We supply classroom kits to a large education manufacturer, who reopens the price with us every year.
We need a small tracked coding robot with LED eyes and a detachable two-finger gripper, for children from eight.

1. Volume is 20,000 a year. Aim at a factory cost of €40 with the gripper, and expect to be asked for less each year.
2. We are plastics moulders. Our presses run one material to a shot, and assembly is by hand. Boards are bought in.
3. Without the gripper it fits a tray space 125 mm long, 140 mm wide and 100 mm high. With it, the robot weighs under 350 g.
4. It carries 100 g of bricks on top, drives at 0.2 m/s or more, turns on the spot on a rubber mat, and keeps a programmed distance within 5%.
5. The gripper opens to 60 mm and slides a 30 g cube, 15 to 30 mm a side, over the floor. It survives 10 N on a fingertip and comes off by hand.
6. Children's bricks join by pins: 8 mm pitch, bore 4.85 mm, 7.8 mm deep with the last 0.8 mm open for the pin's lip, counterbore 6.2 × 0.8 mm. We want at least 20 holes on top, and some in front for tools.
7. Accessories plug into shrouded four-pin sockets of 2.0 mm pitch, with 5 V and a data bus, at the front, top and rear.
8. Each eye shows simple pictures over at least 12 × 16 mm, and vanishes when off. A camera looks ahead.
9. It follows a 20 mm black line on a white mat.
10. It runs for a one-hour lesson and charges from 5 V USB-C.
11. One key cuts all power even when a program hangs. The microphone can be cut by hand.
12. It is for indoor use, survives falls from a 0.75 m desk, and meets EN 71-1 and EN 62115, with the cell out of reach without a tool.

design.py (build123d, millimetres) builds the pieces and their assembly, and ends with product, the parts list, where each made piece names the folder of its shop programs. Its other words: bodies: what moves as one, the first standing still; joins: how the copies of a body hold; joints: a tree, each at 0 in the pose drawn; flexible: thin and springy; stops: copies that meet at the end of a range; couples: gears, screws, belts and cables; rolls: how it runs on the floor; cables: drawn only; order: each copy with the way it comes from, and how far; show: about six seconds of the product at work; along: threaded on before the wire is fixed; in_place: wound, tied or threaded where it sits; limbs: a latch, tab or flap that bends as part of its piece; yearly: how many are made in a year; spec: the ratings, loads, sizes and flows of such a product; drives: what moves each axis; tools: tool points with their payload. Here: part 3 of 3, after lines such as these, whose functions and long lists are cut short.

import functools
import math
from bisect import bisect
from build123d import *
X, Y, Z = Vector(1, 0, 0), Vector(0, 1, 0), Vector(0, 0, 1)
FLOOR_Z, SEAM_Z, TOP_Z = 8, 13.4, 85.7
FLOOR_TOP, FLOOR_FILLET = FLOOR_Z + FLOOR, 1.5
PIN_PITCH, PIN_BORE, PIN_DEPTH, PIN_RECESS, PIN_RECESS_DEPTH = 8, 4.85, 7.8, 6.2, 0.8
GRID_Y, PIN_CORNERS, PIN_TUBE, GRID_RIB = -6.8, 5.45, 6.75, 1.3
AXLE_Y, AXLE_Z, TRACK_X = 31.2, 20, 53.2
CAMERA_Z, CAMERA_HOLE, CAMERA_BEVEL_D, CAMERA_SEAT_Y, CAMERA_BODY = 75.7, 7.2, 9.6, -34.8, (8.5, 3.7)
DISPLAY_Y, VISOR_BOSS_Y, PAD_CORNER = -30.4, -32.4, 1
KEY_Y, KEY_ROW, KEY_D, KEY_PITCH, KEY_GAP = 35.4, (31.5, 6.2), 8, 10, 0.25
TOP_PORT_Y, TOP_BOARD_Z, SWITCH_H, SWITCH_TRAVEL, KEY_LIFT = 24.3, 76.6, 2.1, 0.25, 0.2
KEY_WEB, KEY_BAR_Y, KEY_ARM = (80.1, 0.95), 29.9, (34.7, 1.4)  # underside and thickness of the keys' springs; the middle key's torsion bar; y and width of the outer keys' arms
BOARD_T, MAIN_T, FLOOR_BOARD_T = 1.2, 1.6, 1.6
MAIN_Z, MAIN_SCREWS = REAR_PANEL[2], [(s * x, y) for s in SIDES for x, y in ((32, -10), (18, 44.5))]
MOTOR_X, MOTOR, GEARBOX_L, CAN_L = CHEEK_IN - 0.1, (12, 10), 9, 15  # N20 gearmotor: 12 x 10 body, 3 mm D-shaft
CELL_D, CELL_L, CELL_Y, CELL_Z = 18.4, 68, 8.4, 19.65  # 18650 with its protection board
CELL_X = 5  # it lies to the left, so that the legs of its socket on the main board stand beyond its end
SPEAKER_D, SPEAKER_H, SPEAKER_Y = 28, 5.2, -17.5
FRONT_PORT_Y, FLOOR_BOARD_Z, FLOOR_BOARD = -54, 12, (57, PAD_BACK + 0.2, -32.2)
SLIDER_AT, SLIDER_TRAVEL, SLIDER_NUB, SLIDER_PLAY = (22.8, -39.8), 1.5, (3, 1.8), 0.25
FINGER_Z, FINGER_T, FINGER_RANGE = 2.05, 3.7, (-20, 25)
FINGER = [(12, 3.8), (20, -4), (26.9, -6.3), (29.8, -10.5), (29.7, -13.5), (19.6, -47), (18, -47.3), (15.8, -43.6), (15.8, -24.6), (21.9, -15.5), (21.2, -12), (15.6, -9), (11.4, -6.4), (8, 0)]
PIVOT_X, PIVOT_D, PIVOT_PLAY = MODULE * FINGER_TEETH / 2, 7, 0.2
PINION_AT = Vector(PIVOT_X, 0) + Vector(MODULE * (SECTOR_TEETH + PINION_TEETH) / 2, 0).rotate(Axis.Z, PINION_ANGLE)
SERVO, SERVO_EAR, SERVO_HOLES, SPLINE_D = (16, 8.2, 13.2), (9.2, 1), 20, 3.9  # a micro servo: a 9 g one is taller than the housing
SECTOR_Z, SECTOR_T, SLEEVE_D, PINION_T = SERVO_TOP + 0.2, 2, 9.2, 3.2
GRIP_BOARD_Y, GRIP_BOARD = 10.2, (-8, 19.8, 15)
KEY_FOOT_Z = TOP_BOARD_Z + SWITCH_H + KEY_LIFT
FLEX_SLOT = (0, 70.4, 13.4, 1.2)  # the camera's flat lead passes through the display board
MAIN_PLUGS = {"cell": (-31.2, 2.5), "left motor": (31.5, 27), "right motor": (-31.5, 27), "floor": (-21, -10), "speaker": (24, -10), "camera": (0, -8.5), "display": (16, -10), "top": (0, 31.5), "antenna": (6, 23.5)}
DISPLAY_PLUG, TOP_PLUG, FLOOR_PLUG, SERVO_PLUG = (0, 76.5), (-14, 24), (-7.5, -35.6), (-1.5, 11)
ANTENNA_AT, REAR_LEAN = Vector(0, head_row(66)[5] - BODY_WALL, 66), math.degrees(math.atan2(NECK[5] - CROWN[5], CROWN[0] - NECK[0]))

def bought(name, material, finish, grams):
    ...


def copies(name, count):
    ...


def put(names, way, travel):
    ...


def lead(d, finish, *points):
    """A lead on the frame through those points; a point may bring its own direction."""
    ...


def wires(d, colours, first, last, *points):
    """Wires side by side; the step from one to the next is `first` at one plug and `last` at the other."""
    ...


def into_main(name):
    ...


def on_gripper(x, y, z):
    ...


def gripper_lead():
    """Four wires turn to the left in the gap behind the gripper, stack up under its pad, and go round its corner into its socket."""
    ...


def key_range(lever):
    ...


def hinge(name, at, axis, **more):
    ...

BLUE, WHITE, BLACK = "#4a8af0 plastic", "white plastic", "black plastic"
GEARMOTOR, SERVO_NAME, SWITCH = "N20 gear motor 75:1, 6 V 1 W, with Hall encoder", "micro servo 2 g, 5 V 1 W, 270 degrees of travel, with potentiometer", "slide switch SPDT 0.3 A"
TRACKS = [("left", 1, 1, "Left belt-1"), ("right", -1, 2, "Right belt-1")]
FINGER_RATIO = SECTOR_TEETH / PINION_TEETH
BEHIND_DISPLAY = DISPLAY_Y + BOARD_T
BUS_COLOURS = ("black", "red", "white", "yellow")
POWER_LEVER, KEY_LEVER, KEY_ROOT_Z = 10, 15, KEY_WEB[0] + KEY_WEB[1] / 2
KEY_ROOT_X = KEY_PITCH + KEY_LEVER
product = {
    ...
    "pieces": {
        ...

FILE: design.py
        "Camera": bought("camera module OV2640, 2 megapixels, 0.15 W, on a 24-way flat lead of 150 mm", "PC", "#1c1c1e plastic", 1),
        "Speaker": bought("speaker 28 mm, 8 ohm 1 W, with gasket", "steel", "blackened steel", 6),
        "Antenna": bought("self-adhesive 2.4 GHz antenna with U.FL lead of 130 mm", "PET", BLACK, 0.4),
        "Port socket": bought("4-pin socket HY2.0, side entry, 2 A", "PA6", WHITE, 0.4),
        "Top port": bought("4-pin socket HY2.0, top entry, 2 A", "PA6", WHITE, 0.3),
        "Port plug": bought("4-pin plug HY2.0, on the gripper's lead", "PA6", WHITE, 0.3),
        "Gripper socket": bought("4-pin socket JST ZH, side entry, 1 A", "PA6", WHITE, 0.2),
        "Gripper plug": bought("4-pin plug JST ZH, on the gripper's lead", "PA6", WHITE, 0.1),
        "USB socket": bought("USB-C receptacle, 16 pins, 5 V 3 A", "stainless steel 304", "stainless steel", 0.8),
        "Privacy switch": bought(SWITCH, "steel", "steel", 0.1),
        "Privacy switch knob": bought(SWITCH, "PA6", BLACK, 0.01),
        **{f"{use} screw": {"bought": "TAPPING 2x8"} for use in ("Shell", "Cap", "Cover")},
        "Visor screw": {"bought": "TAPPING 2x8", "finish": "blackened steel"},
        **{f"{use} screw": {"bought": "TAPPING 2x6"} for use in ("Clamp", "Retainer", "Main board", "Carrier", "Gripper")},
        **{f"{use} screw": {"bought": "TAPPING 1.7x5"} for use in ("Display", "Top board", "Floor board", "Servo")},
    },
    "bodies": {
        "frame": ["Base-1"],
        **{f"{side} sprocket": [f"Sprocket-{k}", f"Gearmotor shaft-{k}"] for side, _, k, _ in TRACKS},
        **{f"{side} idler": [f"Idler-{k}"] for side, _, k, _ in TRACKS},
        "driven finger": ["Driven finger-1", "Drive sector-1", "Saver spring-1", "Grip strip-1"],
        "following finger": ["Following finger-1", "Grip strip-2"],
        "servo": ["Servo output-1", "Pinion-1"],
        "privacy": ["Privacy slider-1", "Privacy switch knob-1"],
    },
    "joins": [
        *([f"Sprocket-{k}", f"Gearmotor shaft-{k}", "press"] for k in (1, 2)),
        *([f"Idler pin-{k}", "Base-1", "press"] for k in (1, 2)),
        *([f"Cover lid-{k}", f"Side cover-{k}", "snap"] for k in (1, 2)),
        *([f"Mounting pin-{k}", host, "snap"] for k in (1, 2) for host in ("Gripper cover-1", "Base-1")),
        *(["Saver spring-1", lugged, "clamp"] for lugged in ("Drive sector-1", "Driven finger-1")),
        *([f"Motor clamp-{k}", f"Gearmotor-{k}", "clamp"] for k in (1, 2)),
        ["Pinion-1", "Servo output-1", "press"],
        ["Tail lens-1", "Body-1", "glue"],
        ["Antenna-1", "Body-1", "glue"],
        ["Camera pad-1", "Display board-1", "glue"],
        ["Cell pad-1", "Base-1", "glue"],
        ["Grip strip-1", "Driven finger-1", "glue"],
        ["Grip strip-2", "Following finger-1", "glue"],
        ["Top port-1", "Top board-1", "solder"],
        ["USB socket-1", "Main board-1", "solder"],
        ["Port socket-1", "Floor board-1", "solder"],
        ["Port socket-2", "Main board-1", "solder"],
        ["Privacy switch-1", "Floor board-1", "solder"],
        ["Gripper socket-1", "Gripper board-1", "solder"],
        ["Port plug-1", "Port socket-1", "press"],  # a plug's contacts hold it by friction, and a hand pulls it out
        ["Gripper plug-1", "Gripper socket-1", "press"],
    ],
    "joints": [
        *(hinge(f"{side} {wheel_name}", (s * TRACK_X, y, AXLE_Z), X) for side, s, _, _ in TRACKS for wheel_name, y in (("sprocket", AXLE_Y), ("idler", -AXLE_Y))),
        hinge("driven finger", on_gripper(PIVOT_X, 0, FINGER_Z), Z, range=list(FINGER_RANGE)),
        hinge("following finger", on_gripper(-PIVOT_X, 0, FINGER_Z), -Z, range=list(FINGER_RANGE)),
        hinge("servo", on_gripper(PINION_AT.X, PINION_AT.Y, SECTOR_Z), Z),
        {"name": "privacy", "type": "slide", "on": "frame", "moves": "privacy", "at": [*SLIDER_AT, FLOOR_TOP], "axis": list(X), "range": [0, SLIDER_TRAVEL]},
    ],
    # At rest each key stands clear of its switch; its range ends with the switch pressed home
    "limbs": [
        {"name": "power key", "of": "Key strip-1", "box": [[-KEY_D / 2, KEY_BAR_Y + 0.7, KEY_FOOT_Z], [KEY_D / 2, KEY_Y + KEY_D / 2, TOP_Z + 1]],
         "at": [0, KEY_Y - POWER_LEVER, KEY_ROOT_Z], "axis": list(-X), "range": key_range(POWER_LEVER)},
        *({"name": f"{side} key", "of": "Key strip-1", "box": [[min(s * KEY_D / 2, s * KEY_ROOT_X), KEY_Y - KEY_ROW[1] / 2, TOP_BOARD_Z], [max(s * KEY_D / 2, s * KEY_ROOT_X), KEY_Y + KEY_ROW[1] / 2, TOP_Z + 1]],
           "at": [s * KEY_ROOT_X, KEY_Y, KEY_ROOT_Z], "axis": list(-Y * s), "range": key_range(KEY_LEVER)} for side, s, _, _ in TRACKS),
    ],
    "stops": [{"joint": "privacy", "at": end, "between": ["Privacy switch knob-1", "Privacy switch-1"]} for end in (0, SLIDER_TRAVEL)],
    "couples": [
        *({"follows": f"{side} idler", "drive": f"{side} sprocket", "between": [f"Idler-{k}", f"Sprocket-{k}"], "belt": belt} for side, _, k, belt in TRACKS),
        {"follows": "following finger", "drive": "driven finger", "ratio": 1, "between": ["Following finger-1", "Driven finger-1"]},
        {"follows": "servo", "drive": "driven finger", "ratio": -FINGER_RATIO, "between": ["Pinion-1", "Drive sector-1"]},
    ],
    # The 6 V gearmotors run on 5 V, and give five sixths of their catalogue's speed and stall torque
    # The servo gives 0.01 N m rated, 0.03 stalled and 600 degrees a second through 4:1; the saver spring limits the finger's peak
    "drives": [
        *({"joint": f"{side} sprocket", "by": [f"Gearmotor-{k}", f"Gearmotor shaft-{k}"], "rated": 0.03, "peak": 0.11, "speed": 750} for side, _, k, _ in TRACKS),
        {"joint": "driven finger", "by": ["Servo-1", "Servo output-1"], "rated": 0.04, "peak": 0.075, "speed": 150},
    ],
    # The gripper has no lift: it slides its load over the floor
    "tools": [{"on": "Cap-1", "at": [0, GRID_Y + 2 * PIN_PITCH, TOP_Z], "payload_kg": 0.1},
              {"on": "Driven finger-1", "at": list(on_gripper(*FINGER[7], FINGER_Z + FINGER_T / 2)), "payload_kg": 0.03}],
    "rolls": {"along": list(-Y), "wheels": [[f"{side} sprocket", f"Sprocket-{k}"] for side, _, k, _ in TRACKS]},
    # Rails, all on the main board:
    #   VBUS 5 V 1.35 A from the USB socket to the TP4056 charger and the 3.3 V converter; VBAT 3.7 V from the protected 6 A cell, by two wires to each pole and one for its thermistor
    #   VSYS 4.5 A peak: VBAT behind the load switch. The middle key is the stop button: it toggles that switch through a MAX16054, whatever the controller does; off, every rail below is dead, on charge too
    #   +5V 3 A from VSYS by a TPS61089: motors 1.1 A stalled, ports 0.75 A behind a resettable fuse, eyes 0.2 A, amplifier 0.25 A, and 0.35 A for the 3.3 V rail; 2.65 A in all
    #   +3V3 1 A from +5V or VBUS by a TLV62569, so that a sagging cell resets nothing, and enabled by the on/off toggle: ESP32-S3, encoders, tail lights and floor board; 2.8 V and 1.2 V for the camera
    # Left and right gearmotor (0.55 A stalled): bridges A and B (1.2 A each), asleep until the controller wakes them, and their encoders to four inputs, by the two motor leads
    # Eyes: HT16K33A on +5V and the 5 V side of the I2C bus, by the display lead. Camera: flat lead. Speaker: MAX98357A by the speaker lead
    # Line sensors (ADS7830 on I2C, their emitters switched), microphone (I2S, its supply and clocks cut by the privacy switch) and front port: floor lead
    # Keys and top port: top lead. The ports' bus is shifted to 5 V and clamped. Gripper servo: ATtiny202 on the gripper board, by the gripper lead from the front port
    # The four leads to the head are 130 to 150 long and lie in loops, so that it can lie on its side beside the base with all of them plugged
    "cables": [
        *wires(1.2, ("black", "black", "yellow", "red", "red"), Y * 1.4, Y * 2.5, (CELL_X - CELL_L / 2, CELL_Y - 2, CELL_Z + 4, -X), (-40.4, 5, 31, Z), (-40.4, 4.5, 38, Z), (-35.8, 3.5, 43, X), *into_main("cell")),
        *(lead(1.8, "white plastic", (s * (MOTOR_X - GEARBOX_L - CAN_L - 3.5), AXLE_Y - 5.3, AXLE_Z + 7.3, -Y), (s * 23.5, 17.5, 28.4, X * s), (s * 32.5, 17.5, 28.2, X * s),
               (s * 40, 17.5, 37, Z), (s * 35.7, 22.2, 44, Y - X * s), *into_main(f"{side} motor")) for side, s, _, _ in TRACKS),
        lead(2.4, "white plastic", (*FLOOR_PLUG, FLOOR_BOARD_Z + FLOOR_BOARD_T + 0.5, Z), (-7.7, -27, 23.5, Y), (-8, -18.3, 32.5, Z), (-8, -18.3, 38.1, Z), (-14.5, -14.2, 45.8, Y - X * 1.55), *into_main("floor")),
        *wires(0.8, ("red", "black"), X * 1.5, X, (11, SPEAKER_Y - 4, FLOOR_TOP + 3, Z), (22, -18, 27), (24, -17, 36, Z), (24, -13.5, 42, Y), *into_main("speaker")),
        *wires(0.7, BUS_COLOURS, X, X, (DISPLAY_PLUG[0], BEHIND_DISPLAY + 0.5, DISPLAY_PLUG[1], Y), (8, -16, 73.5), (13, 22, 68, Y), (14, 33, 59, -Z), (15, 22, 51, -Y), (16, -2, 46, -Y), *into_main("display")),
        lead(0.15, "#b06a20 plastic", (0, CAMERA_SEAT_Y + CAMERA_BODY[1], CAMERA_Z - CAMERA_BODY[0] / 2, Y - Z * 2), (0, DISPLAY_Y + BOARD_T / 2, FLEX_SLOT[1], Y), (0, BEHIND_DISPLAY + 2, FLEX_SLOT[1], Y),
             (0, 27, 69, Y), (0, 37.5, 59, -Z), (0, 27, 49, -Y), (0, -11, 46, -Y), (0, -18.5, 39, -Z), (0, MAIN_PLUGS["camera"][1] - 2, MAIN_Z + MAIN_T + 0.9, Y)),
        lead(1.8, "white plastic", (*TOP_PLUG, TOP_BOARD_Z - BOARD_T - 0.5, -Z), (-14, 15, 66, -Y), (-14, -12, 65, -Y), (-23, -21, 61, -X), (-32, -11, 56, Y), (-31, 21, 51, Y), (-20, 31.5, 48, X), (-7.5, 31.5, 45.5, X),
             *into_main("top")),
        lead(1.1, "black plastic", (12, ANTENNA_AT.Y - 0.8, ANTENNA_AT.Z - 3, -Z), (21, 37, 56), (29, 22, 58, -Y), (31, -8, 59, -Y), (28, -16, 54, -Z), (25, -6, 49, Y), (22, 13, 46, Y), (12, 23.5, 44, -X),
             *into_main("antenna")),
        *gripper_lead(),
        *wires(0.6, ("orange", "red", "brown"), X * 0.7, X, (*on_gripper(-1.5, PINION_AT.Y + SERVO[1] / 2, 8.5), Y), on_gripper(-1.5, -1, 9.8), (*on_gripper(SERVO_PLUG[0], GRIP_BOARD_Y - 0.5, SERVO_PLUG[1]), Y)),
    ],
    "order": [
        {"put": ["Base-1"]},
        put("Idler pin-1", -X, 22), put("Idler pin-2", X, 22),
        put("Privacy slider-1", Z, 30),
        {"group": "floor board", "steps": [{"put": ["Floor board-1"]}, put("Port socket-1", -Z, 10), put(["Privacy switch-1", "Privacy switch knob-1"], -Z, 10)]},
        {"put": ["@floor board"], "path": [[0, 6.8, 0], [0, 0, 30]]},
        put(copies("Floor board screw", 2), Z, 25),
        *(put([f"Gearmotor-{k}", f"Gearmotor shaft-{k}"], Z, 25) for k in (1, 2)),
        put(copies("Motor clamp", 2), Z, 20), put(copies("Clamp screw", 4), Z, 20),
        *(step for _, s, k, belt in TRACKS for step in (
            put([f"Sprocket-{k}", f"Idler-{k}"], X * s, 20),
            {"put": [belt], "in_place": "wound"},  # the closed loop is stretched over both wheels from the side
            put(f"Side cover-{k}", X * s, 15),
            put([f"Cover screw-{2 * k - 1}", f"Cover screw-{2 * k}"], X * s, 15), put(f"Cover lid-{k}", X * s, 16))),
        put(["Speaker-1", "Cell pad-1"], Z, 30), put("Cell-1", Z, 30), put("Cell retainer-1", Z, 30), put(copies("Retainer screw", 3), Z, 25),
        {"group": "main board", "steps": [{"put": ["Main board-1"]}, put(["USB socket-1", "Port socket-2"], -Z, 10)]},
        put("@main board", Z, 15), put(copies("Main board screw", 4), Z, 15),
        {"group": "head", "steps": [
            {"put": ["Body-1"]}, put("Tail lens-1", Y, 20), put("Antenna-1", -Y, 15),
            {"group": "face", "steps": [
                {"put": ["Visor-1"]}, put("Display carrier-1", Y, 45),
                put(["Eye light guide-1", "Camera-1"], Y, 45),  # the camera's flat lead trails behind it, and passes only the display board's slot
                {"group": "display", "steps": [{"put": ["Display board-1"]}, put("Camera pad-1", -Y, 10)]}, put("@display", Y, 45),
                put(copies("Visor screw", 2) + copies("Display screw", 2), Y, 45)]},
            put("@face", Z, 50), put(copies("Carrier screw", 2), Z, 50),
            {"group": "cap", "steps": [
                {"put": ["Cap-1"]}, put("Key strip-1", -Z, 20),
                {"group": "top board", "steps": [{"put": ["Top board-1"]}, put("Top port-1", Z, 10)]}, put("@top board", -Z, 20), put(copies("Top board screw", 2), -Z, 20)]},
            put("@cap", Z, 20), put(copies("Cap screw", 4), -Z, 70)]},
        put("@head", Z, 30), put(copies("Shell screw", 4), -Z, 35),  # the head's leads are plugged first, while it lies on its side beside the base
        {"group": "gripper", "steps": [
            {"put": ["Gripper floor-1"]}, put(["Servo-1", "Servo output-1"], Z, 20), put(copies("Servo screw", 2), Z, 15), put("Pinion-1", Z, 10), put("Following finger-1", Z, 20),
            {"group": "saver", "steps": [{"put": ["Drive sector-1"]}, put("Saver spring-1", -Z, 16), put("Driven finger-1", -Z, 16)]}, put("@saver", Z, 20),
            put("Grip strip-1", -X, 10), put("Grip strip-2", X, 10),
            {"group": "gripper board", "steps": [{"put": ["Gripper board-1"]}, put("Gripper socket-1", -Y, 10)]}, put("@gripper board", Z, 20),
            put("Gripper cover-1", Z, 22), put(copies("Gripper screw", 3), -Z, 20), put(copies("Mounting pin", 2), Y, 10)]},
        put("Port plug-1", -Y, 10), put("@gripper", -Y, 15), put("Gripper plug-1", X, 10),
    ],
    "show": [
        {"light": True, "seconds": 0.6},
        {"move": {"driven finger": FINGER_RANGE[1]}, "seconds": 0.6},
        {"move": {"roll": 110}, "seconds": 1.6},
        {"move": {"driven finger": FINGER_RANGE[0]}, "seconds": 1},
        {"move": {"roll": 0}, "seconds": 1.6},
        {"move": {"driven finger": 0}, "seconds": 0.6},
    ],
    "spec": {"grams": 305, "volts": 3.7},
}
